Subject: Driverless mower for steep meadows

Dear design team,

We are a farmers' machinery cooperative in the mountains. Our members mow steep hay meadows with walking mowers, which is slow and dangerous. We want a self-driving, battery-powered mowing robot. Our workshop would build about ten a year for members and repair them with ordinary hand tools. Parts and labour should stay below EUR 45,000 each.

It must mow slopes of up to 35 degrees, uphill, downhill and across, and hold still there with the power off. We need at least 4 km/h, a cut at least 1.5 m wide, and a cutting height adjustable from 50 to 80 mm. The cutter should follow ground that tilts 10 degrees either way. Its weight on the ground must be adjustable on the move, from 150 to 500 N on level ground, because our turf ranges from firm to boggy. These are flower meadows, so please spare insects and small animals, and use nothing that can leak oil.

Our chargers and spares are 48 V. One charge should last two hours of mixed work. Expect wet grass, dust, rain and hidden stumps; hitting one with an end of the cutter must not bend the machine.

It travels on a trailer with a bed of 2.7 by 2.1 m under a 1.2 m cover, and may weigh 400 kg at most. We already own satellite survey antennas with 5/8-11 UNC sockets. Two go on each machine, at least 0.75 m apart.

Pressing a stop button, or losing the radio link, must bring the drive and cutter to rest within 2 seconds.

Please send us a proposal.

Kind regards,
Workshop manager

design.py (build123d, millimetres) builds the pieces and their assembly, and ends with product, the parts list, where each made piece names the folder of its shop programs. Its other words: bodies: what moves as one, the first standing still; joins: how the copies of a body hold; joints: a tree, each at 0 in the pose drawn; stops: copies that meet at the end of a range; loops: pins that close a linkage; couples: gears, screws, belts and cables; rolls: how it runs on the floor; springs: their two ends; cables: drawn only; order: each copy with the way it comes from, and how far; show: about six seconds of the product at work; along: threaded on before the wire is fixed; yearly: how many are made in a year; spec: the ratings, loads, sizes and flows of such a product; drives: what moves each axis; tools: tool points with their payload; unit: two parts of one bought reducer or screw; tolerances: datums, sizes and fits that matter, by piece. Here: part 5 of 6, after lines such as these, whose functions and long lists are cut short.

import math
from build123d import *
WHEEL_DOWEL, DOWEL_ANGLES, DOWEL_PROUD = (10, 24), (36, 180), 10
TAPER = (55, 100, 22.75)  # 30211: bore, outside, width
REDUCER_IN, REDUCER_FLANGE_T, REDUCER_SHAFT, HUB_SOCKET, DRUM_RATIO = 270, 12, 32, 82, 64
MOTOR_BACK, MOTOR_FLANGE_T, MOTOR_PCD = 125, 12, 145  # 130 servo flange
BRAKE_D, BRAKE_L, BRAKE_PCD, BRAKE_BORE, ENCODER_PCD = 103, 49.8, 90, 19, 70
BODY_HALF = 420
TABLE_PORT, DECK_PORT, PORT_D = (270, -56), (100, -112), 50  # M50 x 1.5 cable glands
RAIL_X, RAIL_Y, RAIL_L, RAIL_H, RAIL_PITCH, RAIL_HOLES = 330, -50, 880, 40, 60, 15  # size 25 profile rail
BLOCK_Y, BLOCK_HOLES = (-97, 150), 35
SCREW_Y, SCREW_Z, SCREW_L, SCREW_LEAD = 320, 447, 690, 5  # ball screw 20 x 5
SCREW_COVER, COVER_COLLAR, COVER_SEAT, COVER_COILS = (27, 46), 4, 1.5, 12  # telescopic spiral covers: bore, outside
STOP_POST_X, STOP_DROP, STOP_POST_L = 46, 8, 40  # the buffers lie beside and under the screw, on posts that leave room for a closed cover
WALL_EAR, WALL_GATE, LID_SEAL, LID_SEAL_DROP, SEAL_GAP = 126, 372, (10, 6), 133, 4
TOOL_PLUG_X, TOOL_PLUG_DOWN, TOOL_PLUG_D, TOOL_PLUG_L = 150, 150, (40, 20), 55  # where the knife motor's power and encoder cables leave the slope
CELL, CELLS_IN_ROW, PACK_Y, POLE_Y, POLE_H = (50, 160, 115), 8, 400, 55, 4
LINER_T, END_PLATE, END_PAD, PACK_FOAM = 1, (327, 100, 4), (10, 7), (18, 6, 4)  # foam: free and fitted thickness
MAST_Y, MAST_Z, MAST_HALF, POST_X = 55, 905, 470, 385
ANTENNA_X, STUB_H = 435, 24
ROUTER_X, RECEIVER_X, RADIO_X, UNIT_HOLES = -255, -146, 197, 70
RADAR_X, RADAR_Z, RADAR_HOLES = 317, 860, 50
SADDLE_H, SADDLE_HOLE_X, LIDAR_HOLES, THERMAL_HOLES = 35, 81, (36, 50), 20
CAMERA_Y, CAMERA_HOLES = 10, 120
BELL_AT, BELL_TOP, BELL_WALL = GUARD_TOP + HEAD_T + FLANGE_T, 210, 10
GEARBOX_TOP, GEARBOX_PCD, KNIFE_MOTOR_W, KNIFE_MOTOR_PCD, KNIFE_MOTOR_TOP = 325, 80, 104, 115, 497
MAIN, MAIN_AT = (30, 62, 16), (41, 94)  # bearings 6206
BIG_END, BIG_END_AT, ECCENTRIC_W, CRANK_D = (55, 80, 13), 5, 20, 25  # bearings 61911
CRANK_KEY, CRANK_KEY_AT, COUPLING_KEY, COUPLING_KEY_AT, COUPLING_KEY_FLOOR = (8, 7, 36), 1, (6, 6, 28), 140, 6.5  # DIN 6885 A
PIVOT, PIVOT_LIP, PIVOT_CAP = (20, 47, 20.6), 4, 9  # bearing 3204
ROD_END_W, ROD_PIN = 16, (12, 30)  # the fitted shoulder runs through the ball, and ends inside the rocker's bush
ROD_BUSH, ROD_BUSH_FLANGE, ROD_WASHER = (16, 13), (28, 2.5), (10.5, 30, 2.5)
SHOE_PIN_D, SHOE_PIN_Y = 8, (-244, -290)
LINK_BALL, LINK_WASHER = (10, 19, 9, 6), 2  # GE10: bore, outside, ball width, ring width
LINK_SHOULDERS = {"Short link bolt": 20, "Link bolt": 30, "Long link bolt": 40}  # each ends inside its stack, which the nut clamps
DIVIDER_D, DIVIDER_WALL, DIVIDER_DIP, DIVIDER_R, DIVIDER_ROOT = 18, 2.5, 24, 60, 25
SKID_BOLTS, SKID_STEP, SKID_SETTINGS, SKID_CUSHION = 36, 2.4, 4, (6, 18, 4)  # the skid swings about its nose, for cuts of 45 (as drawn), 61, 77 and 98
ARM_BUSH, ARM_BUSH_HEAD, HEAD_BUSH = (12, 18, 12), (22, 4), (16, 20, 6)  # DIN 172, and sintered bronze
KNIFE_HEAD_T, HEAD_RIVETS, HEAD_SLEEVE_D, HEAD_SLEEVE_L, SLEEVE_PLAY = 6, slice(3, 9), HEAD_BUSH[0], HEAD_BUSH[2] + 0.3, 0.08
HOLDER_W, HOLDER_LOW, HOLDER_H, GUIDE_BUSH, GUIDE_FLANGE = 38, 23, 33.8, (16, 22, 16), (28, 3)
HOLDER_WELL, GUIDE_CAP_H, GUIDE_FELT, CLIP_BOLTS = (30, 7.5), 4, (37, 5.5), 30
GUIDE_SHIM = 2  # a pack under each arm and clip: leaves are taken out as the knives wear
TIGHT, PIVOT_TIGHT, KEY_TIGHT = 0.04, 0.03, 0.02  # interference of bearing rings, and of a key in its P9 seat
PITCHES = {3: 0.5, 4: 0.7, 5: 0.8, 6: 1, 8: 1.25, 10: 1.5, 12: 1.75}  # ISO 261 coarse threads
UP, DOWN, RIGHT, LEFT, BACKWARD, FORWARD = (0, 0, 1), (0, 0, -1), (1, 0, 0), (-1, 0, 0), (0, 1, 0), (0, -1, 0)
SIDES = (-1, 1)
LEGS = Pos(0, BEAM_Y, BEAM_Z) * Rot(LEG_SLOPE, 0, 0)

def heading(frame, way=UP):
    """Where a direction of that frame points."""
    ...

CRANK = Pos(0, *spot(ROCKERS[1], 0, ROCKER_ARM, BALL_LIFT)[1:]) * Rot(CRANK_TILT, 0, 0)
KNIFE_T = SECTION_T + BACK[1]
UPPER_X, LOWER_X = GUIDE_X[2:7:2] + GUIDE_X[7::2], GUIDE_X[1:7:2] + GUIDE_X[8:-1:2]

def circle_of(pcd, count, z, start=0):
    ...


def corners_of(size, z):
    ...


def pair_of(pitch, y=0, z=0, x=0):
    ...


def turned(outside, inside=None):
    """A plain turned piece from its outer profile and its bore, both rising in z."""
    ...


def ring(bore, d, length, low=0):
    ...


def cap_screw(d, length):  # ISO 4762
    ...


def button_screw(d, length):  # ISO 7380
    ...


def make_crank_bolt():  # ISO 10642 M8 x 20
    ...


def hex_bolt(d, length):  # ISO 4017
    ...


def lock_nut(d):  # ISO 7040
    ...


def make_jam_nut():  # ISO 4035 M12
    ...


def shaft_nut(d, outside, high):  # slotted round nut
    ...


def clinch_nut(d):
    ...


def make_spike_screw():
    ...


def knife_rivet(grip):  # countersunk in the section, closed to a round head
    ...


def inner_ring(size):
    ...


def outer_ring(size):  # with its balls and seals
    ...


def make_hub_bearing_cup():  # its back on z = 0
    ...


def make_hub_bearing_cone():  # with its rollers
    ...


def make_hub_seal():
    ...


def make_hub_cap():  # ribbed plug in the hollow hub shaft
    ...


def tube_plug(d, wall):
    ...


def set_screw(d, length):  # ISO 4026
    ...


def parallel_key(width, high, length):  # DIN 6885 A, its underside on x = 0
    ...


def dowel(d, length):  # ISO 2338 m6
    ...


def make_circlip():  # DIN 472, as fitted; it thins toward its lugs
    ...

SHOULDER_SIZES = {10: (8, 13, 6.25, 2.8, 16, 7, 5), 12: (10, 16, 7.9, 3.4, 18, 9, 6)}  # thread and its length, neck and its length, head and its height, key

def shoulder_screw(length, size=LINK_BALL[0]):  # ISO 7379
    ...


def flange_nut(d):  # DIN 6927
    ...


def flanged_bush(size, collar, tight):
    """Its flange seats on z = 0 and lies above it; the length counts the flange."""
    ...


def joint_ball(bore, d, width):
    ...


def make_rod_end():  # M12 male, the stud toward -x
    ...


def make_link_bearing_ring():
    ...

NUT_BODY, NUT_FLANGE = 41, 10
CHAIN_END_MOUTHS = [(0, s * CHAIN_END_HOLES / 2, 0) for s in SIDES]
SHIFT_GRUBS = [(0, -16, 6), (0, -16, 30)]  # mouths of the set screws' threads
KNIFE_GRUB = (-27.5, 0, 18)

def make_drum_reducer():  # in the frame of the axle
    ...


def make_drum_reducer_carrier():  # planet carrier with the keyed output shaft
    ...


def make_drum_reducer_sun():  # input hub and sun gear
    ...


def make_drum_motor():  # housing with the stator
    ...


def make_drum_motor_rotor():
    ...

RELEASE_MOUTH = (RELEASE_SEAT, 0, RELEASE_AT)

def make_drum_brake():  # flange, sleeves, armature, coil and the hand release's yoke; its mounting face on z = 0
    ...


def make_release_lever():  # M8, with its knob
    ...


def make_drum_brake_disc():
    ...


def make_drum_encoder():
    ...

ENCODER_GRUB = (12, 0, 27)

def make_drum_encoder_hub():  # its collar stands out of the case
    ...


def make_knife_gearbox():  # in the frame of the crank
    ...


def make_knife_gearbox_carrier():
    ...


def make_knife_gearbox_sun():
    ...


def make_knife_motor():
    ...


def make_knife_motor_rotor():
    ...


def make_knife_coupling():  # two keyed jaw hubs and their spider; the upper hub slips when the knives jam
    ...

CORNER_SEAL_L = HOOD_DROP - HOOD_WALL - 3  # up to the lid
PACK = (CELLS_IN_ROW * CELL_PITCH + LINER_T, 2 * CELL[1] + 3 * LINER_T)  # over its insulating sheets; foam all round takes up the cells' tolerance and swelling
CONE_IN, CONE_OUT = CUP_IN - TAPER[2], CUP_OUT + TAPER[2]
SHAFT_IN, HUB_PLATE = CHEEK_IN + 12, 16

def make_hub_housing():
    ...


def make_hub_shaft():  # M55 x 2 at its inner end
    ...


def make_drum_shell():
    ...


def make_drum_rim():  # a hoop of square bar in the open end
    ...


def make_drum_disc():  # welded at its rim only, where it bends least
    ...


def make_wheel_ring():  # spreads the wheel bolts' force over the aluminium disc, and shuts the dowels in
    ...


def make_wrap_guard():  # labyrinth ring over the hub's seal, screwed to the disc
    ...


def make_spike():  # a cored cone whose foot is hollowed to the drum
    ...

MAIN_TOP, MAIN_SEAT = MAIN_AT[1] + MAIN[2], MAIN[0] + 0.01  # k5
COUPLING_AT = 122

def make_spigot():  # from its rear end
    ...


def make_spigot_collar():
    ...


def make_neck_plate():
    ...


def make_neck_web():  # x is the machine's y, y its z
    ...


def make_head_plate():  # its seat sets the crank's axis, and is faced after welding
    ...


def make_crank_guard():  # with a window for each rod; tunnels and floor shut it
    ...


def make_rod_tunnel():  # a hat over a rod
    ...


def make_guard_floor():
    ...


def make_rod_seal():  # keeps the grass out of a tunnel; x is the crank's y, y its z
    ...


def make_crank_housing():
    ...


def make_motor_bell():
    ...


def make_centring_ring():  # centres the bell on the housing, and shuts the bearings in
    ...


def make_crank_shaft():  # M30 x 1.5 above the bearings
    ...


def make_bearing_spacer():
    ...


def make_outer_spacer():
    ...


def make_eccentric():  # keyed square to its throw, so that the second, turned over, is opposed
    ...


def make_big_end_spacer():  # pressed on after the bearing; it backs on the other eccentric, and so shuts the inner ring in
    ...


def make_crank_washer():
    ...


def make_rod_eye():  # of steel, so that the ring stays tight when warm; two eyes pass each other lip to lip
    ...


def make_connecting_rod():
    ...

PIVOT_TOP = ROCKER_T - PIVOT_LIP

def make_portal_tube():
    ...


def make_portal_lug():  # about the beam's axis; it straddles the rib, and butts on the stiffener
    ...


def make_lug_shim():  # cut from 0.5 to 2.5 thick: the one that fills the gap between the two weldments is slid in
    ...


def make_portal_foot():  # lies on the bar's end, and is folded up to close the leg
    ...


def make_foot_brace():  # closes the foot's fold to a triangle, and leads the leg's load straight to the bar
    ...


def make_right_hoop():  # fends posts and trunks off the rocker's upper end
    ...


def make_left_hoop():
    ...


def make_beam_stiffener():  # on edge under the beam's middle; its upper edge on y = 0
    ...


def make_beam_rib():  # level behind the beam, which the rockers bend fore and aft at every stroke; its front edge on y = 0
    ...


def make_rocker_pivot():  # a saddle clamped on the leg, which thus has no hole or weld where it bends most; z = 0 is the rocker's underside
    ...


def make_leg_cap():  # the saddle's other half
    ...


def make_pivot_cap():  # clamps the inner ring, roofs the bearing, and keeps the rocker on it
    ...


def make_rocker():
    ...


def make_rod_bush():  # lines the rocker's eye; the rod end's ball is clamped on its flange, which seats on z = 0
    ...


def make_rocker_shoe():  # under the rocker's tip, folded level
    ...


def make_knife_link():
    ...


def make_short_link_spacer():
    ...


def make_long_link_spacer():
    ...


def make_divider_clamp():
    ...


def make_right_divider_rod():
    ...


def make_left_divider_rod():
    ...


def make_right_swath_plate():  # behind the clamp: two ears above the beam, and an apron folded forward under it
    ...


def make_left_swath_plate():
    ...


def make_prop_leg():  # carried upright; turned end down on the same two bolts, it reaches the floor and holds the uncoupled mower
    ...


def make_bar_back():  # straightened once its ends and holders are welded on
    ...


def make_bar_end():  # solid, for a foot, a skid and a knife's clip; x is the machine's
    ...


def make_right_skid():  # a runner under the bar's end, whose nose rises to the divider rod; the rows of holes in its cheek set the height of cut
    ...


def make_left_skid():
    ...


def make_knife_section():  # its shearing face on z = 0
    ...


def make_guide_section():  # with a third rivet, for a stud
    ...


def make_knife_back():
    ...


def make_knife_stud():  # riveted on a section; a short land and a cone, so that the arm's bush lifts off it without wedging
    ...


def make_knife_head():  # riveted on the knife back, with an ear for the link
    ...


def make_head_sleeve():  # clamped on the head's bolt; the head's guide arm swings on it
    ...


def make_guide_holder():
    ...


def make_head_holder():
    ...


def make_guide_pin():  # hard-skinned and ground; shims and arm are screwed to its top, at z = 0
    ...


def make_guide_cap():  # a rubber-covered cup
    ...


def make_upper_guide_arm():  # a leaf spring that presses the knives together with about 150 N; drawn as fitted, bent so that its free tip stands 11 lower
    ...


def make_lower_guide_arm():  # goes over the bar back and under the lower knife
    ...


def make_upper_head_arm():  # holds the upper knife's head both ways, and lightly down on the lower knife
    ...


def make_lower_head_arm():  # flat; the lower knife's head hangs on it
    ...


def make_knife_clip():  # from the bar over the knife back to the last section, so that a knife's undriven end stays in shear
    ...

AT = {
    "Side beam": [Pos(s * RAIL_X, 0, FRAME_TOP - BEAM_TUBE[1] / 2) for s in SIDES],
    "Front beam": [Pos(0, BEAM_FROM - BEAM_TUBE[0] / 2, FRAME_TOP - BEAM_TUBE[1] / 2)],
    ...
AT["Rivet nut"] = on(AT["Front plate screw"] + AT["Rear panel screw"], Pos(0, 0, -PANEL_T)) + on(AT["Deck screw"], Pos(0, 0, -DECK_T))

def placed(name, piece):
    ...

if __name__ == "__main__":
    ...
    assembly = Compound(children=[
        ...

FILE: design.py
        *placed("Pocket screw", button_screw(5, 10)),  # Pocket screw
        *placed("Hub housing", make_hub_housing()),  # Hub housing
        *placed("Hub shaft", make_hub_shaft()),  # Hub shaft
        *placed("Hub screw", cap_screw(10, 30)),  # Hub screw
        *placed("Hub bearing cup", make_hub_bearing_cup()),  # Hub bearing cup
        *placed("Hub bearing cone", make_hub_bearing_cone()),  # Hub bearing cone
        *placed("Hub nut", shaft_nut(TAPER[0], 75, 11)),  # Hub nut
        *placed("Hub seal", make_hub_seal()),  # Hub seal
        *placed("Hub cap", make_hub_cap()),  # Hub cap
        *placed("Drum reducer", make_drum_reducer()),  # Drum reducer
        *placed("Drum reducer carrier", make_drum_reducer_carrier()),  # Drum reducer carrier
        *placed("Drum reducer sun", make_drum_reducer_sun()),  # Drum reducer sun
        *placed("Reducer screw", cap_screw(10, 30)),  # Reducer screw
        *placed("Drum motor", make_drum_motor()),  # Drum motor
        *placed("Drum motor rotor", make_drum_motor_rotor()),  # Drum motor rotor
        *placed("Drum motor screw", cap_screw(8, 25)),  # Drum motor screw
        *placed("Drum brake", make_drum_brake()),  # Drum brake
        *placed("Drum brake disc", make_drum_brake_disc()),  # Drum brake disc
        *placed("Release lever", make_release_lever()),  # Release lever
        *placed("Brake screw", cap_screw(5, 60)),  # Brake screw
        *placed("Drum encoder", make_drum_encoder()),  # Drum encoder
        *placed("Drum encoder hub", make_drum_encoder_hub()),  # Drum encoder hub
        *placed("Encoder set screw", set_screw(4, 6)),  # Encoder set screw
        *placed("Encoder screw", cap_screw(4, 10)),  # Encoder screw
        *placed("Drum shell", make_drum_shell()),  # Drum shell
        *placed("Drum rim", make_drum_rim()),  # Drum rim
        *placed("Drum disc", make_drum_disc()),  # Drum disc
        *placed("Wrap guard", make_wrap_guard()),  # Wrap guard
        *placed("Wrap guard screw", cap_screw(5, 25)),  # Wrap guard screw
        *placed("Spike", make_spike()),  # Spike
        *placed("Spike screw", make_spike_screw()),  # Spike screw
        *placed("Wheel dowel", dowel(*WHEEL_DOWEL)),  # Wheel dowel
        *placed("Wheel ring", make_wheel_ring()),  # Wheel ring
        *placed("Wheel bolt", hex_bolt(12, 35)),  # Wheel bolt
        *placed("Spigot", make_spigot()),  # Spigot
        *placed("Spigot collar", make_spigot_collar()),  # Spigot collar
        *placed("Locking bolt", cap_screw(10, 90)),  # Locking bolt
        *placed("Locking nut", lock_nut(10)),  # Locking nut
        *placed("Neck plate", make_neck_plate()),  # Neck plate
        *placed("Neck web", make_neck_web()),  # Neck web
        *placed("Head plate", make_head_plate()),  # Head plate
        *placed("Crank guard", make_crank_guard()),  # Crank guard
        *placed("Rod tunnel", make_rod_tunnel()),  # Rod tunnel
        *placed("Rod seal", make_rod_seal()),  # Rod seal
        *placed("Guard floor", make_guard_floor()),  # Guard floor
        *placed("Floor nut", clinch_nut(5)),  # Floor nut
        *placed("Floor screw", button_screw(5, 10)),  # Floor screw
        *placed("Crank housing", make_crank_housing()),  # Crank housing
        *placed("Centring ring", make_centring_ring()),  # Centring ring
        *placed("Motor bell", make_motor_bell()),  # Motor bell
        *placed("Crank shaft", make_crank_shaft()),  # Crank shaft
        *placed("Bell screw", cap_screw(8, 30)),  # Bell screw
        *placed("Gearbox screw", cap_screw(6, 20)),  # Gearbox screw
        *placed("Knife gearbox", make_knife_gearbox()),  # Knife gearbox
        *placed("Knife gearbox carrier", make_knife_gearbox_carrier()),  # Knife gearbox carrier
        *placed("Knife gearbox sun", make_knife_gearbox_sun()),  # Knife gearbox sun
        *placed("Knife motor", make_knife_motor()),  # Knife motor
        *placed("Knife motor rotor", make_knife_motor_rotor()),  # Knife motor rotor
        *placed("Knife motor screw", cap_screw(8, 25)),  # Knife motor screw
        *placed("Knife coupling", make_knife_coupling()),  # Knife coupling
        *placed("Knife set screw", set_screw(6, 12)),  # Knife set screw
        *placed("Coupling key", parallel_key(*COUPLING_KEY)),  # Coupling key
        *placed("Crank key", parallel_key(*CRANK_KEY)),  # Crank key
        *placed("Main bearing outer ring", outer_ring(MAIN)),  # Main bearing outer ring
        *placed("Main bearing inner ring", inner_ring(MAIN)),  # Main bearing inner ring
        *placed("Bearing spacer", make_bearing_spacer()),  # Bearing spacer
        *placed("Outer spacer", make_outer_spacer()),  # Outer spacer
        *placed("Crank nut", shaft_nut(MAIN[0], 45, 9)),  # Crank nut
        *placed("Eccentric", make_eccentric()),  # Eccentric
        *placed("Big end outer ring", outer_ring(BIG_END)),  # Big end outer ring
        *placed("Big end inner ring", inner_ring(BIG_END)),  # Big end inner ring
        *placed("Big end spacer", make_big_end_spacer()),  # Big end spacer
        *placed("Crank washer", make_crank_washer()),  # Crank washer
        *placed("Crank bolt", make_crank_bolt()),  # Crank bolt
        *placed("Rod eye", make_rod_eye()),  # Rod eye
        *placed("Big end circlip", make_circlip()),  # Big end circlip
        *placed("Rod stud", turned([(12, -45), (12, 0)])),  # Rod stud
        *placed("Connecting rod", make_connecting_rod()),  # Connecting rod
        *placed("Jam nut", make_jam_nut()),  # Jam nut
        *placed("Rod end", make_rod_end()),  # Rod end
        *placed("Rod end ball", joint_ball(12, 22.23, ROD_END_W)),  # Rod end ball
        *placed("Rod bush", make_rod_bush()),  # Rod bush
        *placed("Rod washer", ring(*ROD_WASHER)),  # Rod washer
        *placed("Rod bolt", shoulder_screw(ROD_PIN[1], ROD_PIN[0])),  # Rod bolt
        *placed("Rod nut", flange_nut(10)),  # Rod nut
        *placed("Portal tube", make_portal_tube()),  # Portal tube
        *placed("Left hoop", make_left_hoop()),  # Left hoop
        *placed("Right hoop", make_right_hoop()),  # Right hoop
        *placed("Beam stiffener", make_beam_stiffener()),  # Beam stiffener
        *placed("Beam rib", make_beam_rib()),  # Beam rib
        *placed("Portal lug", make_portal_lug()),  # Portal lug
        *placed("Lug shim", make_lug_shim()),  # Lug shim
        *placed("Lug bolt", hex_bolt(10, 20)),  # Lug bolt
        *placed("Portal foot", make_portal_foot()),  # Portal foot
        *placed("Foot brace", make_foot_brace()),  # Foot brace
        *placed("Rocker pivot", make_rocker_pivot()),  # Rocker pivot
        *placed("Leg cap", make_leg_cap()),  # Leg cap
        *placed("Leg cap screw", cap_screw(8, 50)),  # Leg cap screw
        *placed("Rocker", make_rocker()),  # Rocker
        *placed("Pivot bearing outer ring", outer_ring(PIVOT)),  # Pivot bearing outer ring
        *placed("Pivot bearing inner ring", inner_ring(PIVOT)),  # Pivot bearing inner ring
        *placed("Pivot cap", make_pivot_cap()),  # Pivot cap
        *placed("Pivot nut", lock_nut(12)),  # Pivot nut
        *placed("Rocker shoe", make_rocker_shoe()),  # Rocker shoe
        *placed("Shoe screw", cap_screw(8, 35)),  # Shoe screw
        *placed("Shoe pin", ring(5, SHOE_PIN_D + TIGHT, 32)),  # Shoe pin
        *placed("Knife link", make_knife_link()),  # Knife link
        *placed("Link bearing ring", make_link_bearing_ring()),  # Link bearing ring
        *placed("Link bearing ball", joint_ball(LINK_BALL[0], 16, LINK_BALL[2])),  # Link bearing ball
        *placed("Link washer", ring(10.5, 20, LINK_WASHER)),  # Link washer
        *placed("Short link spacer", make_short_link_spacer()),  # Short link spacer
        *placed("Long link spacer", make_long_link_spacer()),  # Long link spacer
        *placed("Link bolt", shoulder_screw(LINK_SHOULDERS["Link bolt"])),  # Link bolt
        *placed("Short link bolt", shoulder_screw(LINK_SHOULDERS["Short link bolt"])),  # Short link bolt
        *placed("Long link bolt", shoulder_screw(LINK_SHOULDERS["Long link bolt"])),  # Long link bolt
        *placed("Toe nut", flange_nut(8)),  # Toe nut
        *placed("Head sleeve", make_head_sleeve()),  # Head sleeve
        *placed("Head washer", ring(10.5, 20, LINK_WASHER)),  # Head washer
        *placed("Head nut", flange_nut(8)),  # Head nut
        *placed("Divider clamp", make_divider_clamp()),  # Divider clamp
        *placed("Left divider rod", make_left_divider_rod()),  # Left divider rod
        *placed("Right divider rod", make_right_divider_rod()),  # Right divider rod
        *placed("Divider plug", tube_plug(DIVIDER_D, DIVIDER_WALL)),  # Divider plug
        *placed("Divider set screw", set_screw(8, 12)),  # Divider set screw
        *placed("Left swath plate", make_left_swath_plate()),  # Left swath plate
        *placed("Right swath plate", make_right_swath_plate()),  # Right swath plate
        *placed("Prop leg", make_prop_leg()),  # Prop leg
        *placed("Clamp bolt", cap_screw(8, 100)),  # Clamp bolt
        *placed("Clamp nut", lock_nut(8)),  # Clamp nut
        *placed("Bar back", make_bar_back()),  # Bar back
        *placed("Bar end", make_bar_end()),  # Bar end
        *placed("Left skid", make_left_skid()),  # Left skid
        *placed("Right skid", make_right_skid()),  # Right skid
        *placed("Skid bolt", hex_bolt(10, 20)),  # Skid bolt
        *placed("Skid cushion", ring(*SKID_CUSHION)),  # Skid cushion
        *placed("Divider bolt", button_screw(6, 40)),  # Divider bolt
        *placed("Divider nut", lock_nut(6)),  # Divider nut
        *placed("Foot bolt", hex_bolt(10, 30)),  # Foot bolt
        *placed("Guide holder", make_guide_holder()),  # Guide holder
        *placed("Head holder", make_head_holder()),  # Head holder
        *placed("Guide bush", flanged_bush(GUIDE_BUSH, GUIDE_FLANGE, 1.5 * TIGHT)),  # Guide bush
        *placed("Guide pin", make_guide_pin()),  # Guide pin
        *placed("Guide cap", make_guide_cap()),  # Guide cap
        *placed("Guide felt", ring(GUIDE_FLANGE[0], *GUIDE_FELT)),  # Guide felt
        *placed("Guide shim", ring(8.4, GUIDE_FLANGE[0], GUIDE_SHIM)),  # Guide shim
        *placed("Upper guide arm", make_upper_guide_arm()),  # Upper guide arm
        *placed("Lower guide arm", make_lower_guide_arm()),  # Lower guide arm
        *placed("Upper head arm", make_upper_head_arm()),  # Upper head arm
        *placed("Lower head arm", make_lower_head_arm()),  # Lower head arm
        *placed("Guide bolt", hex_bolt(8, 20)),  # Guide bolt
        *placed("Arm bush", flanged_bush(ARM_BUSH, ARM_BUSH_HEAD, PIVOT_TIGHT)),  # Arm bush
        *placed("Head bush", ring(HEAD_BUSH[0], HEAD_BUSH[1] + 1.5 * TIGHT, HEAD_BUSH[2])),  # Head bush
        *placed("Knife clip", make_knife_clip()),  # Knife clip
        *placed("Clip shim", ring(8.4, GUIDE_FLANGE[0], GUIDE_SHIM)),  # Clip shim
        *placed("Clip bolt", hex_bolt(8, 25)),  # Clip bolt
        *placed("Knife section", make_knife_section()),  # Knife section
        *placed("Guide section", make_guide_section()),  # Guide section
        *placed("Knife rivet", knife_rivet(KNIFE_T)),  # Knife rivet
        *placed("Head rivet", knife_rivet(KNIFE_T + KNIFE_HEAD_T)),  # Head rivet
        *placed("Stud rivet", knife_rivet(KNIFE_T + KNIFE_HEAD_T)),  # Stud rivet
        *placed("Knife back", make_knife_back()),  # Knife back
        *placed("Knife stud", make_knife_stud()),  # Knife stud
        *placed("Knife head", make_knife_head()),  # Knife head
    ])


# ================================================================ Product

STEEL, STRONG_STEEL, ALLOY_STEEL, BEARING_STEEL = "mild steel S235", "structural steel S355", "alloy steel 42CrMo4", "bearing steel 100Cr6"
ALUMINIUM, SHEET_ALUMINIUM = "aluminium 6061-T6", "aluminium 5052-H32"
FRAME_GREY, MOWER_GREY, BAR_BLACK, DRUM_WHITE = "#aeb1ae paint", "#4c5054 paint", "#303236 paint", "#e4e6e4 paint"
SILVER, ZINC, BRIGHT, DARK_STEEL, BLACK, WHITE = "anodised aluminium", "zinc steel", "ground steel", "blackened steel", "black plastic", "white plastic"
UNC_11 = 25.4 / 11

RAIL_SET = f"profile rail and carriage 25, thin-chromed against rust, {RAIL_L} long, 26.5 kN, with double seals, scrapers and grease nipple"
BALL_SCREW = f"ball screw and nut 20 x 5, thread {SCREW_L} long, 15.2 kN, with wipers and grease nipple"
SPIRAL_COVER = "telescopic spiral spring cover for a ball screw, bore 27, outside 46, 50 to 600 long, stainless"
SHIFT_MOTOR = "planetary servo gear motor 48 V 400 W, 5:1, 6 N m, grease-filled, with holding brake 2 N m and multi-turn absolute encoder, IP65"
HUB_BEARING = "taper roller bearing ISO 355 3DB, bore 55, 100 x 22.75"
DRUM_REDUCER = f"planetary reducer {DRUM_RATIO}:1, two stages, 350 N m, 700 N m peak, grease-filled"
DRUM_MOTOR = "permanent-magnet servo motor 48 V 1800 W, 5.7 N m, 3000 rpm, two shaft ends"
DRUM_BRAKE = "spring-applied brake 8 N m, 24 V 25 W, bore 19, 103 x 49.8, flange, with lockable hand release and its monitoring switch, 2 NC"
DRUM_ENCODER = "hollow-shaft encoder 56, clamping hub 12, 4096 steps, 5 V"
KNIFE_GEARBOX = "planetary gearbox 3:1, size 90, 85 N m, grease-filled"
KNIFE_MOTOR = "permanent-magnet servo motor 48 V 2500 W, 8 N m, 3000 rpm, with encoder, IP65"
ROD_END = "rod end ISO 12240-4 K, M12 male, sealed"
LINK_BEARING = "spherical plain bearing GE10, 10 x 19 x 9, PTFE lined"
FLANGE_NUT = "all-metal flange lock nut M{}, class 10, DIN 6927"
SHIM_PACK = "pack of shim washers 8.4 x 28, leaves of 0.1 to 1, 2 thick in all"
LONG_RIVET = "countersunk mower knife rivet 5 x 20, 90 degree head 7.8, as set"
FOAM_STRIP = "self-adhesive closed-cell EPDM foam strip {} x {}, {} long"
POLE_BOOT = "clip-on insulating terminal boot for a cable lug 35 mm2"


def made(folder, material, finish, **more):
    return {"folder": folder, "material": material, "finish": finish, **more}


def bought(name, grams=None, material=None, finish=None, threads=None):
    entry = {"bought": name, "grams": grams, "material": material, "finish": finish, "threads": threads}
    return {key: value for key, value in entry.items() if value}


def male(d, start, end, pitch=None):
    return [{"male": True, "d": d, "pitch": pitch or PITCHES[d], "from": (0, 0, start), "to": (0, 0, end)}]


def female(d, mouths, way, depth, pitch=None):
    return [{"male": False, "d": d, "pitch": pitch or PITCHES[d], "from": mouth, "to": tuple(Vector(mouth) + Vector(way) * depth)} for mouth in mouths]


def bought_shoulder_screw(length, grams, size=LINK_BALL[0]):
    thread, tail, _, neck_l, *_ = SHOULDER_SIZES[size]
    return bought(f"fitted socket shoulder bolt ISO 7379, {size} f9 x {length}, M{thread}, class 12.9", grams, ALLOY_STEEL, DARK_STEEL, male(thread, -length - neck_l, -length - tail))


PIECES = {
    "Side beam": made("side_beam", STEEL, FRAME_GREY),
    "Front beam": made("front_beam", STEEL, FRAME_GREY),
    "Cross beam": made("cross_beam", STEEL, FRAME_GREY),
    "Rear beam": made("rear_beam", STEEL, FRAME_GREY),
    "Outrigger": made("outrigger", STEEL, FRAME_GREY),
    "Outrigger cap": made("outrigger_cap", STEEL, FRAME_GREY),
    "Rail seat": made("rail_seat", STEEL, FRAME_GREY),
    "Pedestal pad": made("pedestal_pad", STEEL, FRAME_GREY),
    "Mount post": made("mount_post", STEEL, FRAME_GREY),

    "Mount rail": made("mount_rail", STEEL, FRAME_GREY),
    "Wing": made("wing", STEEL, FRAME_GREY),
    "Mount plate": made("mount_plate", STRONG_STEEL, MOWER_GREY),
    "Mount rib": made("mount_rib", STRONG_STEEL, MOWER_GREY),
    "Tail skid": made("tail_skid", STRONG_STEEL, FRAME_GREY),
    "Tail shoe": made("tail_shoe", STRONG_STEEL, FRAME_GREY),
    "Tail plug": bought("domed rubber plug for tube 33.7 x 4", 11, "rubber EPDM", "grey rubber"),
    "Roll housing": made("roll_housing", STEEL, MOWER_GREY),
    "Roll bush": bought("flanged sintered bronze bush 50 x 56 x 34", 160, "sintered bronze", "bronze"),
    "Roll stop": made("roll_stop", STRONG_STEEL, MOWER_GREY),
    "Roll buffer": bought("polyurethane rubber sleeve 21 x 28 x 32, 90 Shore A", 10, "TPU", "black rubber"),
    "Strain sensor": bought("bolt-on strain sensor 24 V, CAN, IP67", 110, "stainless steel 304", BRIGHT),
    "Strain sensor screw": bought("ISO4762 M6x18 with thread lock"),
    "Front plate": made("front_plate", SHEET_ALUMINIUM, "#858987 paint"),
    "Front plate screw": bought("ISO7380 M5x16 with thread lock", finish=ZINC),
    "Rivet nut": bought("blind rivet nut M5, reduced head, sheet 0.5-3, steel", 1.6, STEEL, ZINC, female(5, [(0, 0, -7)], DOWN, 5.5)),
    "Side panel": made("side_panel", SHEET_ALUMINIUM, "#858987 paint"),
    "Rail skirt": made("rail_skirt", "rubber EPDM", "black rubber"),
    "Side panel screw": bought("ISO7380 M5x10 with thread lock"),
    "Cover nut": bought("CLINCH M5"),
    "Cover screw": bought("ISO7380 M5x10 with thread lock"),
    "Rear panel": made("rear_panel", SHEET_ALUMINIUM, "#858987 paint"),
    "Rear panel screw": bought("ISO7380 M5x16 with thread lock"),
    "Emergency stop button": bought("emergency stop button 22 mm, 40 mm head, twist release, 2 NC", 56, "PA6", "red plastic", male(22, 0, -13, 1.5)),
    "Isolator": bought("battery isolator switch 60 V 250 A, 22 mm", 190, "PA6", "red plastic", male(22, 0, -13, 1.5)),
    "Charge socket": bought("charging socket 60 V 30 A, 22 mm, IP67, with cap", 45, "PA6", BLACK, male(22, 0, -13, 1.5)),
    "Control nut": bought("panel nut M22 x 1.5", 4, "PA6", BLACK, female(22, [(0, 0, 0)], UP, 4, 1.5)),
    "Battery lid": made("battery_lid", SHEET_ALUMINIUM, "#f0f0ee paint"),
    "Lid liner": made("lid_liner", "PC V0", BLACK),
    "Lid seal": bought(FOAM_STRIP.format(*LID_SEAL, 2 * BODY_HALF), 7, "foam", "black rubber"),
    "Corner seal": bought(FOAM_STRIP.format(*LID_SEAL, CORNER_SEAL_L), 0.6, "foam", "black rubber"),
    "Hatch seal": made("hatch_seal", "foam", "black rubber"),
    "Hatch": made("hatch", SHEET_ALUMINIUM, "#c2c9ca paint"),
    "Hatch nut": bought("CLINCH M5"),
    "Hatch screw": bought("ISO7380 M5x10 with nylon patch"),
    "Front hatch seal": made("front_hatch_seal", "foam", "black rubber"),
    "Front hatch": made("front_hatch", SHEET_ALUMINIUM, "#c2c9ca paint"),
    "Front hatch nut": bought("CLINCH M5"),
    "Front hatch screw": bought("ISO7380 M5x10 with nylon patch"),
    "Hood top": made("hood_top", SHEET_ALUMINIUM, "#c2c9ca paint"),
    "Left hood side": made("left_hood_side", SHEET_ALUMINIUM, "#c2c9ca paint"),
    "Right hood side": made("right_hood_side", SHEET_ALUMINIUM, "#c2c9ca paint"),
    "Post grommet": made("post_grommet", "rubber EPDM", "black rubber"),
    "Power plug": bought("angled circular connector 3 x 70 A, keyed, with cord grip 16-20 and panel socket M40 x 1.5, IP67", 280, "PA6", BLACK, male(TOOL_PLUG_D[0], 0, -9, 1.5)),
    "Power plug nut": bought("hex lock nut M40 x 1.5", 8, "PA6", BLACK, female(TOOL_PLUG_D[0], [(0, 0, 0)], UP, 4, 1.5)),
    "Signal plug": bought("angled circular connector, 8 poles, keyed, with cord grip and panel socket M20 x 1.5, IP67", 85, "PA6", BLACK, male(20, 0, -9, 1.5)),
    "Signal plug nut": bought("hex lock nut M20 x 1.5", 3, "PA6", BLACK, female(20, [(0, 0, 0)], UP, 4, 1.5)),
    "Deck": made("deck", SHEET_ALUMINIUM, SILVER),
    "Deck screw": bought("ISO7380 M5x16 with thread lock"),
    "Cable gland": bought("split cable gland M50 x 1.5, long thread, with multi-hole insert and strain relief", 70, "PA6", BLACK, male(PORT_D, 0, -20, 1.5)),
    "Gland nut": bought("hex lock nut M50 x 1.5", 10, "PA6", BLACK, female(PORT_D, [(0, 0, 0)], UP, 4, 1.5)),
    "Unit nut": bought("CLINCH M4"),
    "Unit screw": bought("ISO4762 M4x10 with nylon patch"),
    "Inverter": bought("servo inverter 48 V, 70 A, 150 A peak, CAN, safe torque off", 1300, ALUMINIUM, SILVER),
    "Converter": bought("DC converter 48 V to 24 V 300 W, outputs fused 3 A, 4 A and 5 A", 650, ALUMINIUM, SILVER),
    "Navigation computer": bought("passively cooled navigation computer 24 V 45 W, CAN, Ethernet", 1300, ALUMINIUM, BLACK),
    "Shift driver": bought("servo driver 48 V, 12 A, 30 A peak, CAN", 260, ALUMINIUM, BLACK),
    "Safety relay": bought("two-channel safety relay 24 V with feedback loop, 1 instant contact and 5 delayed by 1.5 s", 330, "PC V0", "#e8b800 plastic"),
    "Contactor": bought("sealed DC contactor 250 A with precharge and mirror contact, coil 24 V", 430, "PBT-GF30 V0", BLACK),
    "Fuse block": bought("fused distribution block 80 V with return bar: 3 x 100 A, 60 A, 30 A", 380, "PBT-GF30 V0", BLACK),
    "Battery manager": bought("battery management and protection unit, 16 cells, 250 A, with thermistors", 520, ALUMINIUM, "#a02020 paint"),
    "Main fuse": bought("main fuse 200 A 80 V in its holder", 170, "PBT-GF30 V0", BLACK),
    "Auxiliary fuses": bought("fuse holder 80 V with return bar: 15 A, 30 A", 110, "PBT-GF30 V0", BLACK),
    "Brake chopper": bought("brake chopper for a 48 V bus, 60 A, switching at 59 V, CAN", 300, ALUMINIUM, BLACK),
    "Brake resistor": bought("aluminium-cased brake resistor 1.2 ohm, 300 W on a plate, 3 kW for 10 s, with thermal cut-out", 720, ALUMINIUM, SILVER),
    "Board standoff": bought("STANDOFF M3x12"),
    "Controller board": made("controller_board", "FR4", "green"),
    "Board screw": bought("ISO4762 M3x8 with nylon patch"),
    "Battery tray": made("battery_tray", SHEET_ALUMINIUM, SILVER),
    "Battery cell": bought("prismatic LiFePO4 cell 3.2 V 100 Ah, in its insulating wrap", 1980, ALUMINIUM, "#2a62b8 plastic", female(6, [(0, s * POLE_Y, CELL[2] + POLE_H) for s in SIDES], DOWN, 12)),
    "Tray liner": made("tray_liner", "PC V0", BLACK),
    "Row liner": made("row_liner", "PC V0", BLACK),
    "Cell separator": made("cell_separator", "PC V0", BLACK),
    "End pad": bought(FOAM_STRIP.format(END_PLATE[1], END_PAD[0], PACK[1]), 42, "foam", "black rubber"),
    "End plate": made("end_plate", SHEET_ALUMINIUM, SILVER),
    "Side foam": bought(FOAM_STRIP.format(*PACK_FOAM[:2], PACK[0]), 6, "foam", "black rubber"),
    "Top foam": bought(FOAM_STRIP.format(*PACK_FOAM[:2], PACK[0]), 6, "foam", "black rubber"),
    "Battery strap": made("battery_strap", SHEET_ALUMINIUM, SILVER),
    "Strap nut": bought("CLINCH M5"),
    "Strap screw": bought("ISO7380 M5x10 with thread lock"),
    "Busbar": made("busbar", "copper", "tin"),
    "Cable lug": bought("tinned cable lug 35 mm2, M6", 18, "copper", "tin"),
    "Sense terminal": bought("ring terminal M6 with in-line fuse 2 A 80 V, for a sense lead", 2.5, "copper", "tin"),
    "Pole screw": bought("ISO7380 M6x12 with nylon patch"),
    "Plus boot": bought(POLE_BOOT, 9, "silicone", "red rubber"),
    "Minus boot": bought(POLE_BOOT, 9, "silicone", "black rubber"),
    "Pole cover standoff": bought("STANDOFF M3x8"),
    "Pole cover": made("pole_cover", "PC V0", "clear"),
    "Pole cover screw": bought("nylon truss-head screw M3 x 6, head 8", 0.2, "PA6", WHITE, male(3, 0, -6)),
    "Mast post": made("mast_post", "aluminium 6063-T6", SILVER),
    "Post screw": bought("ISO4762 M8x20 with thread lock"),
    "Mast bar": made("mast_bar", "aluminium 6063-T6", SILVER),
    "Bar cap": bought("end cap for profile 40 x 40, slot 8", 6, "PA6", BLACK),
    "Cable tie": bought("cable tie 4.8 x 250, nylon, 220 N, UV-stable", 1.4, "PA6", BLACK),
    "Mast screw": bought("ISO7380 M8x60 with thread lock"),
    "Antenna stub": made("antenna_stub", ALUMINIUM, SILVER, threads=male(15.875, STUB_H + 4, STUB_H + 16, UNC_11)),
    "Stub screw": bought("ISO7380 M8x50 with thread lock"),
    "GNSS antenna": bought("multi-band GNSS survey antenna, 5/8-11 socket", 380, "ASA", WHITE, female(15.875, [(0, 0, 0)], UP, 18, UNC_11)),
    "Router": bought("outdoor LTE router 24 V 5 W with two whip aerials", 280, ALUMINIUM, "#c8ccce paint", female(4, pair_of(UNIT_HOLES), UP, 10)),
    "GNSS receiver": bought("two-antenna RTK receiver with inertial unit, 24 V 4 W, IP67", 230, ALUMINIUM, "#2c3640 paint", female(4, pair_of(UNIT_HOLES), UP, 10)),
    "Radio receiver": bought("radio control receiver with safe stop, 24 V 3 W, IP67", 420, "ASA", WHITE, female(4, pair_of(UNIT_HOLES), UP, 10)),
    "Thermal camera": bought("thermal camera 24 V 2 W, IP67", 90, ALUMINIUM, BLACK, female(4, pair_of(THERMAL_HOLES), UP, 10)),
    "Sensor screw": bought("ISO4762 M4x35 with nylon patch"),
    "Safety radar": bought("safety radar sensor 24 V 4 W, IP67", 640, "ASA", "#f2b200 plastic", female(4, pair_of(RADAR_HOLES, MAST_Z - RADAR_Z), UP, 10)),
    "Radar screw": bought("ISO4762 M4x35 with nylon patch"),
    "Lidar saddle": made("lidar_saddle", SHEET_ALUMINIUM, SILVER),
    "Saddle nut": bought("CLINCH M4"),
    "Saddle screw": bought("ISO4762 M4x50 with thread lock"),
    "Lidar": bought("3D lidar 24 V 18 W, IP68", 450, ALUMINIUM, "#30363c paint", female(4, corners_of(LIDAR_HOLES, 0), UP, 10)),
    "Lidar screw": bought("ISO4762 M4x10 with thread lock"),
    "Camera shelf": made("camera_shelf", SHEET_ALUMINIUM, SILVER),
    "Stereo camera": bought("stereo depth camera 5 V 2 W, IP66", 230, ALUMINIUM, "#dfe2df paint", female(4, pair_of(CAMERA_HOLES), DOWN, 10)),
    "Camera screw": bought("ISO4762 M4x10 with thread lock"),
    "Rail": bought(RAIL_SET, 2600, BEARING_STEEL, BRIGHT),
    "Rail screw": bought("ISO4762 M6x20 with thread lock"),
    "Rail block": bought(RAIL_SET, 510, BEARING_STEEL, DARK_STEEL, female(6, corners_of((BLOCK_HOLES, BLOCK_HOLES), RAIL_H), DOWN, 8)),
    "Block screw": bought("ISO4762 M6x18 with thread lock"),
    "Ball screw": bought(BALL_SCREW, 1400, BEARING_STEEL, BRIGHT, male(20, 0, SCREW_L, SCREW_LEAD) + male(15, -28, -15, 1)),
    "Ball nut": bought(BALL_SCREW, 338, BEARING_STEEL, BRIGHT, female(20, [(0, 0, NUT_FLANGE + COVER_COLLAR)], DOWN, NUT_BODY + NUT_FLANGE + 2 * COVER_COLLAR, SCREW_LEAD)),
    "Nut block": made("nut_block", ALUMINIUM, SILVER),
    "Ball nut bolt": bought("ISO7380 M6x20 with thread lock"),
    "Nut block bolt": bought("ISO4762 M10x30 with thread lock"),
    "Thrust pedestal": made("thrust_pedestal", ALUMINIUM, SILVER),
    "Float pedestal": made("float_pedestal", ALUMINIUM, SILVER),
    "Pedestal screw": bought("ISO4762 M8x70 with thread lock"),
    "Thrust bearing outer ring": bought("double-row angular contact ball bearing 3202-2RS, 15 x 35 x 15.9", 50, BEARING_STEEL, BRIGHT),
    "Thrust bearing inner ring": bought("double-row angular contact ball bearing 3202-2RS, 15 x 35 x 15.9", 18, BEARING_STEEL, BRIGHT),
    "Thrust nut": bought("shaft lock nut M15 x 1, self-locking", 16, STEEL, DARK_STEEL, female(15, [(0, 0, 0)], UP, 8, 1)),
    "Float bearing outer ring": bought("BEARING 6002"),
    "Float bearing inner ring": bought("BEARING 6002"),
    "Shift buffer": bought("polyurethane rubber buffer 25 x 20, 90 Shore A, M6 stud", 22, "TPU", "black rubber", male(6, 0, -18)),
    "Stop post": bought("steel hex stand-off M6 x 40, 13 across flats, stud and socket", 45, STEEL, ZINC, male(6, 0, -12) + female(6, [(0, 0, STOP_POST_L)], DOWN, 20)),
    "Rear screw cover": bought(SPIRAL_COVER, 310, "stainless spring steel 301", BRIGHT),
    "Front screw cover": bought(SPIRAL_COVER, 310, "stainless spring steel 301", BRIGHT),
    "Limit sensor": bought("inductive limit sensor M12 x 1, 4 mm on all metals, 24 V, IP67", 28, "stainless steel 304", BRIGHT, male(12, 0, 50, 1)),
    "Limit sensor nut": bought("hex lock nut M12 x 1", 4, "stainless steel 304", BRIGHT, female(12, [(0, 0, 0)], UP, 4, 1)),
    "Shift coupling": bought("bellows coupling with set screws, 12 and 14 bore, 10 N m", 70, ALUMINIUM, SILVER, female(6, SHIFT_GRUBS, BACKWARD, 10.5)),
    "Shift set screw": bought("ISO4026 M6x8 with thread lock"),
    "Motor lantern": made("motor_lantern", ALUMINIUM, SILVER),
    "Shift motor": bought(SHIFT_MOTOR, 2700, ALUMINIUM, BLACK),
    "Shift motor shaft": bought(SHIFT_MOTOR, 80, "steel C45", BRIGHT),
    "Lantern screw": bought("ISO4762 M5x80 with thread lock"),
    "Carriage table": made("carriage_table", ALUMINIUM, SILVER),
    "Nut shim": made("nut_shim", "stainless steel 304", BRIGHT),
    "Left trough": made("left_trough", SHEET_ALUMINIUM, SILVER),
    "Right trough": made("right_trough", SHEET_ALUMINIUM, SILVER),
    "Trough screw": bought("ISO7380 M5x10 with thread lock"),
    "Chain end": bought("end bracket with half the links of an energy chain 16 x 35, R 100, 610 long", 120, "PA6-GF30", BLACK, female(5, CHAIN_END_MOUTHS, UP, 8)),
    "Chain hanger": bought("aluminium round spacer M5 x 45, plain, outside 12", 11, ALUMINIUM, SILVER),
    "Hanger screw": bought("ISO4762 M5x55 with nylon patch"),
    "Chain screw": bought("ISO4762 M5x20 with nylon patch"),
    "Carriage cheek": made("carriage_cheek", ALUMINIUM, SILVER),
    "Cheek screw": bought("ISO4762 M8x30 with thread lock"),
    "Tie bar": made("tie_bar", ALUMINIUM, SILVER),
    "Tie screw": bought("ISO4762 M10x40 with thread lock"),
    "Belly cover": made("belly_cover", SHEET_ALUMINIUM, "#55585a paint"),
    "Belly screw": bought("ISO7380 M5x10 with thread lock"),
    "Spigot pocket": made("spigot_pocket", SHEET_ALUMINIUM, "#55585a paint"),
    "Pocket screw": bought("ISO7380 M5x10 with thread lock"),
    "Hub housing": made("hub_housing", ALUMINIUM, "black anodised aluminium"),
    "Hub shaft": made("hub_shaft", ALLOY_STEEL, ZINC, threads=male(TAPER[0], SHAFT_IN, CONE_IN - 1, 2)),
    "Hub screw": bought("ISO4762 M10x30 with thread lock"),
    "Hub bearing cup": bought(HUB_BEARING, 240, BEARING_STEEL, BRIGHT),
    "Hub bearing cone": bought(HUB_BEARING, 460, BEARING_STEEL, BRIGHT),
    "Hub nut": bought("shaft lock nut KM11, M55 x 2, self-locking", 160, STEEL, DARK_STEEL, female(TAPER[0], [(0, 0, 0)], UP, 11, 2)),
    "Hub seal": bought("rotary shaft seal 80 x 100 x 10, type AS", 45, "rubber NBR", "black rubber"),
    "Hub cap": bought("ribbed plug for a 40 bore", 8, "LDPE", BLACK),
    "Drum reducer": bought(DRUM_REDUCER, 6500, "steel C45", DARK_STEEL, female(8, circle_of(MOTOR_PCD, 4, REDUCER_IN, 45), UP, 17)),
    "Drum reducer carrier": bought(DRUM_REDUCER, 3300, ALLOY_STEEL, BRIGHT),
    "Drum reducer sun": bought(DRUM_REDUCER, 450, ALLOY_STEEL, BRIGHT),
    "Reducer screw": bought("ISO4762 M10x30 with thread lock"),
    "Drum motor": bought(DRUM_MOTOR, 4900, ALUMINIUM, BLACK, female(5, circle_of(BRAKE_PCD, 6, MOTOR_BACK, 30), UP, 14)),
    "Drum motor rotor": bought(DRUM_MOTOR, 2700, "steel C45", BRIGHT),
    "Drum motor screw": bought("ISO4762 M8x25 with thread lock"),
    "Drum brake": bought(DRUM_BRAKE, 1900, STEEL, ZINC, female(4, circle_of(ENCODER_PCD, 2, BRAKE_L, 90), DOWN, 10) + female(8, [RELEASE_MOUTH], LEFT, 12)),
    "Drum brake disc": bought(DRUM_BRAKE, 144, STEEL, DARK_STEEL),
    "Release lever": bought("hand release lever M8 x 180 with knob, for a spring-applied brake", 115, STEEL, ZINC, male(8, 0, -10)),
    "Brake screw": bought("ISO4762 M5x60 with thread lock"),
    "Drum encoder": bought(DRUM_ENCODER, 80, ALUMINIUM, BLACK),
    "Drum encoder hub": bought(DRUM_ENCODER, 60, "stainless steel 304", BRIGHT, female(4, [ENCODER_GRUB], LEFT, 6.5)),
    "Encoder set screw": bought("ISO4026 M4x6 with thread lock"),
    "Encoder screw": bought("ISO4762 M4x10 with thread lock"),
    "Drum shell": made("drum_shell", SHEET_ALUMINIUM, DRUM_WHITE),
    "Drum rim": made("drum_rim", SHEET_ALUMINIUM, DRUM_WHITE),
    "Drum disc": made("drum_disc", SHEET_ALUMINIUM, DRUM_WHITE),
    "Wrap guard": made("wrap_guard", "aluminium 6063-T6", SILVER),
    "Wrap guard screw": bought("ISO4762 M5x25 with thread lock"),
    "Spike": made("spike", "PA6-GF30", "#3d4a2c plastic"),
    "Spike screw": bought("TAPPING 5.5x25"),
    "Wheel dowel": bought("ISO2338 10x24"),
    "Wheel ring": made("wheel_ring", STRONG_STEEL, ZINC),
    "Wheel bolt": bought("ISO4017 M12x35 with thread lock"),
    "Spigot": made("spigot", STRONG_STEEL, MOWER_GREY),
    "Spigot collar": made("spigot_collar", STEEL, ZINC),
    "Locking bolt": bought("ISO4762 M10x90"),
    "Locking nut": bought("ISO7040 M10"),
    "Neck plate": made("neck_plate", STEEL, MOWER_GREY),
    "Neck web": made("neck_web", STEEL, MOWER_GREY),
    "Head plate": made("head_plate", STEEL, "#3a4448 paint"),
    "Crank guard": made("crank_guard", STEEL, "#3a4448 paint"),
    "Rod tunnel": made("rod_tunnel", STEEL, "#3a4448 paint"),
    "Rod seal": made("rod_seal", "foam", "black rubber"),
    "Guard floor": made("guard_floor", SHEET_ALUMINIUM, "#3a4448 paint"),
    "Floor nut": bought("CLINCH M5"),
    "Floor screw": bought("ISO7380 M5x10 with thread lock"),
    "Crank housing": made("crank_housing", ALUMINIUM, SILVER),
    "Centring ring": made("centring_ring", ALUMINIUM, SILVER),
    "Motor bell": made("motor_bell", ALUMINIUM, SILVER),
    "Crank shaft": made("crank_shaft", ALLOY_STEEL, DARK_STEEL, threads=male(MAIN[0], MAIN_TOP + 1, COUPLING_AT, 1.5)),
    "Bell screw": bought("ISO4762 M8x30 with thread lock"),
    "Gearbox screw": bought("ISO4762 M6x20 with thread lock"),
    "Knife gearbox": bought(KNIFE_GEARBOX, 2100, "steel C45", DARK_STEEL, female(6, circle_of(GEARBOX_PCD, 4, BELL_TOP, 45), UP, 14) + female(8, circle_of(KNIFE_MOTOR_PCD, 4, GEARBOX_TOP, 45), DOWN, 17)),
    "Knife gearbox carrier": bought(KNIFE_GEARBOX, 900, ALLOY_STEEL, BRIGHT),
    "Knife gearbox sun": bought(KNIFE_GEARBOX, 350, ALLOY_STEEL, BRIGHT),
    "Knife motor": bought(KNIFE_MOTOR, 4300, ALUMINIUM, "#121214 paint"),
    "Knife motor rotor": bought(KNIFE_MOTOR, 2000, "steel C45", BRIGHT),
    "Knife motor screw": bought("ISO4762 M8x25 with thread lock"),
    "Knife coupling": bought("jaw coupling 75 N m with friction slip hub, set to 60 N m, keyed hubs 20", 750, "steel C45", DARK_STEEL, female(6, [KNIFE_GRUB], RIGHT, 18)),
    "Knife set screw": bought("ISO4026 M6x12 with thread lock"),
    "Coupling key": bought("parallel key DIN 6885 A {} x {} x {}".format(*COUPLING_KEY), 8, "steel C45", BRIGHT),
    "Crank key": bought("parallel key DIN 6885 A {} x {} x {}".format(*CRANK_KEY), 15, "steel C45", BRIGHT),
    "Main bearing outer ring": bought("ball bearing 6206-2RS, 30 x 62 x 16", 135, BEARING_STEEL, BRIGHT),
    "Main bearing inner ring": bought("ball bearing 6206-2RS, 30 x 62 x 16", 65, BEARING_STEEL, BRIGHT),
    "Bearing spacer": made("bearing_spacer", STEEL, DARK_STEEL),
    "Outer spacer": made("outer_spacer", STEEL, DARK_STEEL),
    "Crank nut": bought("shaft lock nut M30 x 1.5, self-locking", 50, STEEL, DARK_STEEL, female(MAIN[0], [(0, 0, 0)], UP, 9, 1.5)),
    "Eccentric": made("eccentric", "steel C45", ZINC),
    "Big end outer ring": bought("ball bearing 61911-2RS C4, 55 x 80 x 13", 120, BEARING_STEEL, BRIGHT),
    "Big end inner ring": bought("ball bearing 61911-2RS C4, 55 x 80 x 13", 70, BEARING_STEEL, BRIGHT),
    "Big end spacer": made("big_end_spacer", STEEL, DARK_STEEL),
    "Crank washer": made("crank_washer", STEEL, ZINC),
    "Crank bolt": bought("ISO10642 M8x20 with thread lock"),
    "Rod eye": made("rod_eye", "steel C45", ZINC),
    "Big end circlip": bought("bore circlip DIN 472 80 x 2.5, groove 83.5 x 2.65", 24.4, "spring steel", DARK_STEEL),
    "Rod stud": bought("ROD M12x45 with thread lock"),
    "Connecting rod": made("connecting_rod", ALUMINIUM, SILVER),
    "Jam nut": bought("ISO4035 M12"),
    "Rod end": bought(ROD_END, 59, STEEL, DARK_STEEL, [{"male": True, "d": 12, "pitch": PITCHES[12], "from": [-54, 0, 0], "to": [-21, 0, 0]}]),
    "Rod end ball": bought(ROD_END, 26, BEARING_STEEL, "chrome"),
    "Rod bush": made("rod_bush", ALLOY_STEEL, ZINC),
    "Rod washer": bought("large hardened washer ISO 7093-1, 10.5 x 30 x 2.5, 300 HV", 12, "steel C45", ZINC),
    "Rod bolt": bought_shoulder_screw(ROD_PIN[1], 52, ROD_PIN[0]),
    "Rod nut": bought(FLANGE_NUT.format(10), 12, STEEL, ZINC, female(10, [(0, 0, 0)], UP, 10)),
    "Portal tube": made("portal_tube", STRONG_STEEL, "#6c727a paint"),
    "Left hoop": made("left_hoop", STEEL, "#6c727a paint"),
    "Right hoop": made("right_hoop", STEEL, "#6c727a paint"),
    "Beam stiffener": made("beam_stiffener", STRONG_STEEL, "#6c727a paint"),
    "Beam rib": made("beam_rib", STRONG_STEEL, "#6c727a paint"),
    "Portal lug": made("portal_lug", STRONG_STEEL, "#6c727a paint"),
    "Lug shim": made("lug_shim", "stainless steel 304", BRIGHT),
    "Lug bolt": bought("ISO4017 M10x20 with thread lock"),
    "Portal foot": made("portal_foot", STEEL, "#6c727a paint"),
    "Foot brace": made("foot_brace", STEEL, "#6c727a paint"),
    "Rocker pivot": made("rocker_pivot", STRONG_STEEL, ZINC, threads=male(12, PIVOT_TOP + 3.4, 46)),
    "Leg cap": made("leg_cap", ALUMINIUM, SILVER),
    "Leg cap screw": bought("ISO4762 M8x50 with thread lock"),
    "Rocker": made("rocker", ALUMINIUM, SILVER),
    "Pivot bearing outer ring": bought("double-row angular contact ball bearing 3204-2RS, 20 x 47 x 20.6", 115, BEARING_STEEL, BRIGHT),
    "Pivot bearing inner ring": bought("double-row angular contact ball bearing 3204-2RS, 20 x 47 x 20.6", 45, BEARING_STEEL, BRIGHT),
    "Pivot cap": made("pivot_cap", STEEL, ZINC),
    "Pivot nut": bought("ISO7040 M12"),
    "Rocker shoe": made("rocker_shoe", STRONG_STEEL, BAR_BLACK),
    "Shoe screw": bought("ISO4762 M8x35 with thread lock"),
    "Shoe pin": bought("slotted pin ISO 8752 8 x 32", 7, "spring steel", DARK_STEEL),
    "Knife link": made("knife_link", STRONG_STEEL, BAR_BLACK),
    "Link bearing ring": bought(LINK_BEARING, 6, BEARING_STEEL, DARK_STEEL),
    "Link bearing ball": bought(LINK_BEARING, 6, BEARING_STEEL, "chrome"),
    "Link washer": bought("ISO7089 M10"),
    "Short link spacer": made("short_link_spacer", ALLOY_STEEL, ZINC),
    "Long link spacer": made("long_link_spacer", ALLOY_STEEL, ZINC),
    "Link bolt": bought_shoulder_screw(LINK_SHOULDERS["Link bolt"], 33),
    "Short link bolt": bought_shoulder_screw(LINK_SHOULDERS["Short link bolt"], 27),
    "Long link bolt": bought_shoulder_screw(LINK_SHOULDERS["Long link bolt"], 39),
    "Toe nut": bought(FLANGE_NUT.format(8), 8, STEEL, ZINC, female(8, [(0, 0, 0)], UP, 8)),
    "Head sleeve": made("head_sleeve", BEARING_STEEL, DARK_STEEL),
    "Head washer": bought("ISO7089 M10"),
    "Head nut": bought(FLANGE_NUT.format(8), 8, STEEL, ZINC, female(8, [(0, 0, 0)], UP, 8)),
    "Divider clamp": made("divider_clamp", ALUMINIUM, SILVER),
    "Left divider rod": made("left_divider_rod", ALLOY_STEEL, ZINC),
    "Right divider rod": made("right_divider_rod", ALLOY_STEEL, ZINC),
    "Divider plug": bought("domed rubber plug for tube 18 x 2.5", 3, "rubber EPDM", "grey rubber"),
    "Divider set screw": bought("ISO4026 M8x12 with thread lock"),
    "Left swath plate": made("left_swath_plate", SHEET_ALUMINIUM, SILVER),
    "Right swath plate": made("right_swath_plate", SHEET_ALUMINIUM, SILVER),
    "Prop leg": made("prop_leg", ALUMINIUM, SILVER),
    "Clamp bolt": bought("ISO4762 M8x100"),
    "Clamp nut": bought("ISO7040 M8"),
    "Bar back": made("bar_back", STRONG_STEEL, BAR_BLACK),
    "Bar end": made("bar_end", STRONG_STEEL, BAR_BLACK),
    "Left skid": made("left_skid", "wear steel 450 HB", BAR_BLACK),
    "Right skid": made("right_skid", "wear steel 450 HB", BAR_BLACK),
    "Skid bolt": bought("ISO4017 M10x20 with nylon patch"),
    "Skid cushion": bought("rubber washer 6 x 18 x 4, 70 Shore A", 1, "rubber EPDM", "black rubber"),
    "Divider bolt": bought("ISO7380 M6x40"),
    "Divider nut": bought("ISO7040 M6"),
    "Foot bolt": bought("ISO4017 M10x30 with thread lock"),
    "Guide holder": made("guide_holder", STEEL, BAR_BLACK),
    "Head holder": made("head_holder", STEEL, BAR_BLACK),
    "Guide bush": bought("flanged sintered bush 16 x 22 x 16, flange 28 x 3", 23.6, "sintered bronze", "bronze"),
    "Guide pin": made("guide_pin", "steel C45", DARK_STEEL),
    "Guide cap": bought("rubber-covered end cap 30 x 4, for a bore", 3, "rubber NBR", "black rubber"),
    "Guide felt": bought("oiled felt ring 28 x 37 x 5.5", 1, "felt", "dark grey felt"),
    "Guide shim": bought(SHIM_PACK, 9, "stainless spring steel 301", BRIGHT),
    "Upper guide arm": made("upper_guide_arm", "spring steel", BAR_BLACK),
    "Lower guide arm": made("lower_guide_arm", STRONG_STEEL, BAR_BLACK),
    "Upper head arm": made("upper_head_arm", STRONG_STEEL, BAR_BLACK),
    "Lower head arm": made("lower_head_arm", STRONG_STEEL, BAR_BLACK),
    "Guide bolt": bought("ISO4017 M8x20 with thread lock"),
    "Arm bush": bought("hardened headed press-fit bush DIN 172 A 12 x 18 x 12, head 22 x 4, 62 HRC", 17, "case-hardening steel 16MnCr5", BRIGHT),
    "Head bush": bought("sintered bronze bush 16 x 20 x 6", 4.6, "sintered bronze", "bronze"),
    "Knife clip": made("knife_clip", "wear steel 450 HB", BAR_BLACK),
    "Clip shim": bought(SHIM_PACK, 9, "stainless spring steel 301", BRIGHT),
    "Clip bolt": bought("ISO4017 M8x25 with thread lock"),
    "Knife section": made("knife_section", ALLOY_STEEL, DARK_STEEL),
    "Guide section": made("guide_section", ALLOY_STEEL, DARK_STEEL),
    "Knife rivet": bought("countersunk mower knife rivet 5 x 14, 90 degree head 7.8, as set", 2.4, "cold-heading steel C10C", DARK_STEEL) | {"set": True},
    "Head rivet": bought(LONG_RIVET, 3.3, "cold-heading steel C10C", DARK_STEEL) | {"set": True},
    "Stud rivet": bought(LONG_RIVET, 3.3, "cold-heading steel C10C", DARK_STEEL) | {"set": True},
    "Knife back": made("knife_back", STRONG_STEEL, BAR_BLACK),
    "Knife stud": made("knife_stud", "case-hardening steel 16MnCr5", DARK_STEEL),
    "Knife head": made("knife_head", "wear steel 450 HB", BAR_BLACK),
}


def copies(*names):
    return [f"{name}-{k + 1}" for name in names for k in range(len(AT[name]))]


def half(side, *names):
    """The copies on the left (0) or the right (1); for what both knives have alike, upper (0) or lower (1)."""
    return [copy for name in names for share in [len(AT[name]) // 2] for copy in copies(name)[side * share:(side + 1) * share]]


def of_knife(level, *names):
    """The copies on the upper knife (0), or on the lower (1), which lies turned over."""
    return [copy for name in names for copy, place in zip(copies(name), AT[name]) if (heading(place)[2] < 0) == level]


def joined(many, few, how):
    """Joins the copies of one piece, in equal shares, to those of another."""
    many, few = (copies(x) if isinstance(x, str) else x for x in (many, few))
    return [[a, few[k * len(few) // len(many)], how] for k, a in enumerate(many)]


HANDS, LEVELS = ("left", "right"), ("upper", "lower")
GUIDE_ARMS = copies("Upper guide arm", "Lower guide arm", "Upper head arm", "Lower head arm")
GUIDE_BODIES = [f"{level} guide {k + 1}" for level, row in zip(LEVELS, (UPPER_X, LOWER_X)) for k in range(len(row))] + [f"{level} head guide" for level in LEVELS]
ARM_BUSHES = copies("Arm bush", "Head bush")
TOE_PINS = [["Link bearing ball-1", "Link bolt-1", "Short link spacer-1"], ["Link bearing ball-3", "Link washer-1", "Long link bolt-1", "Long link spacer-1"]]
HEAD_PINS = [["Link bearing ball-2", "Short link bolt-1"], ["Link bearing ball-4", "Link washer-2", "Long link bolt-2", "Short link spacer-2"]]
CRANK_UP, PIVOT_UP = heading(CRANK), heading(LEGS)
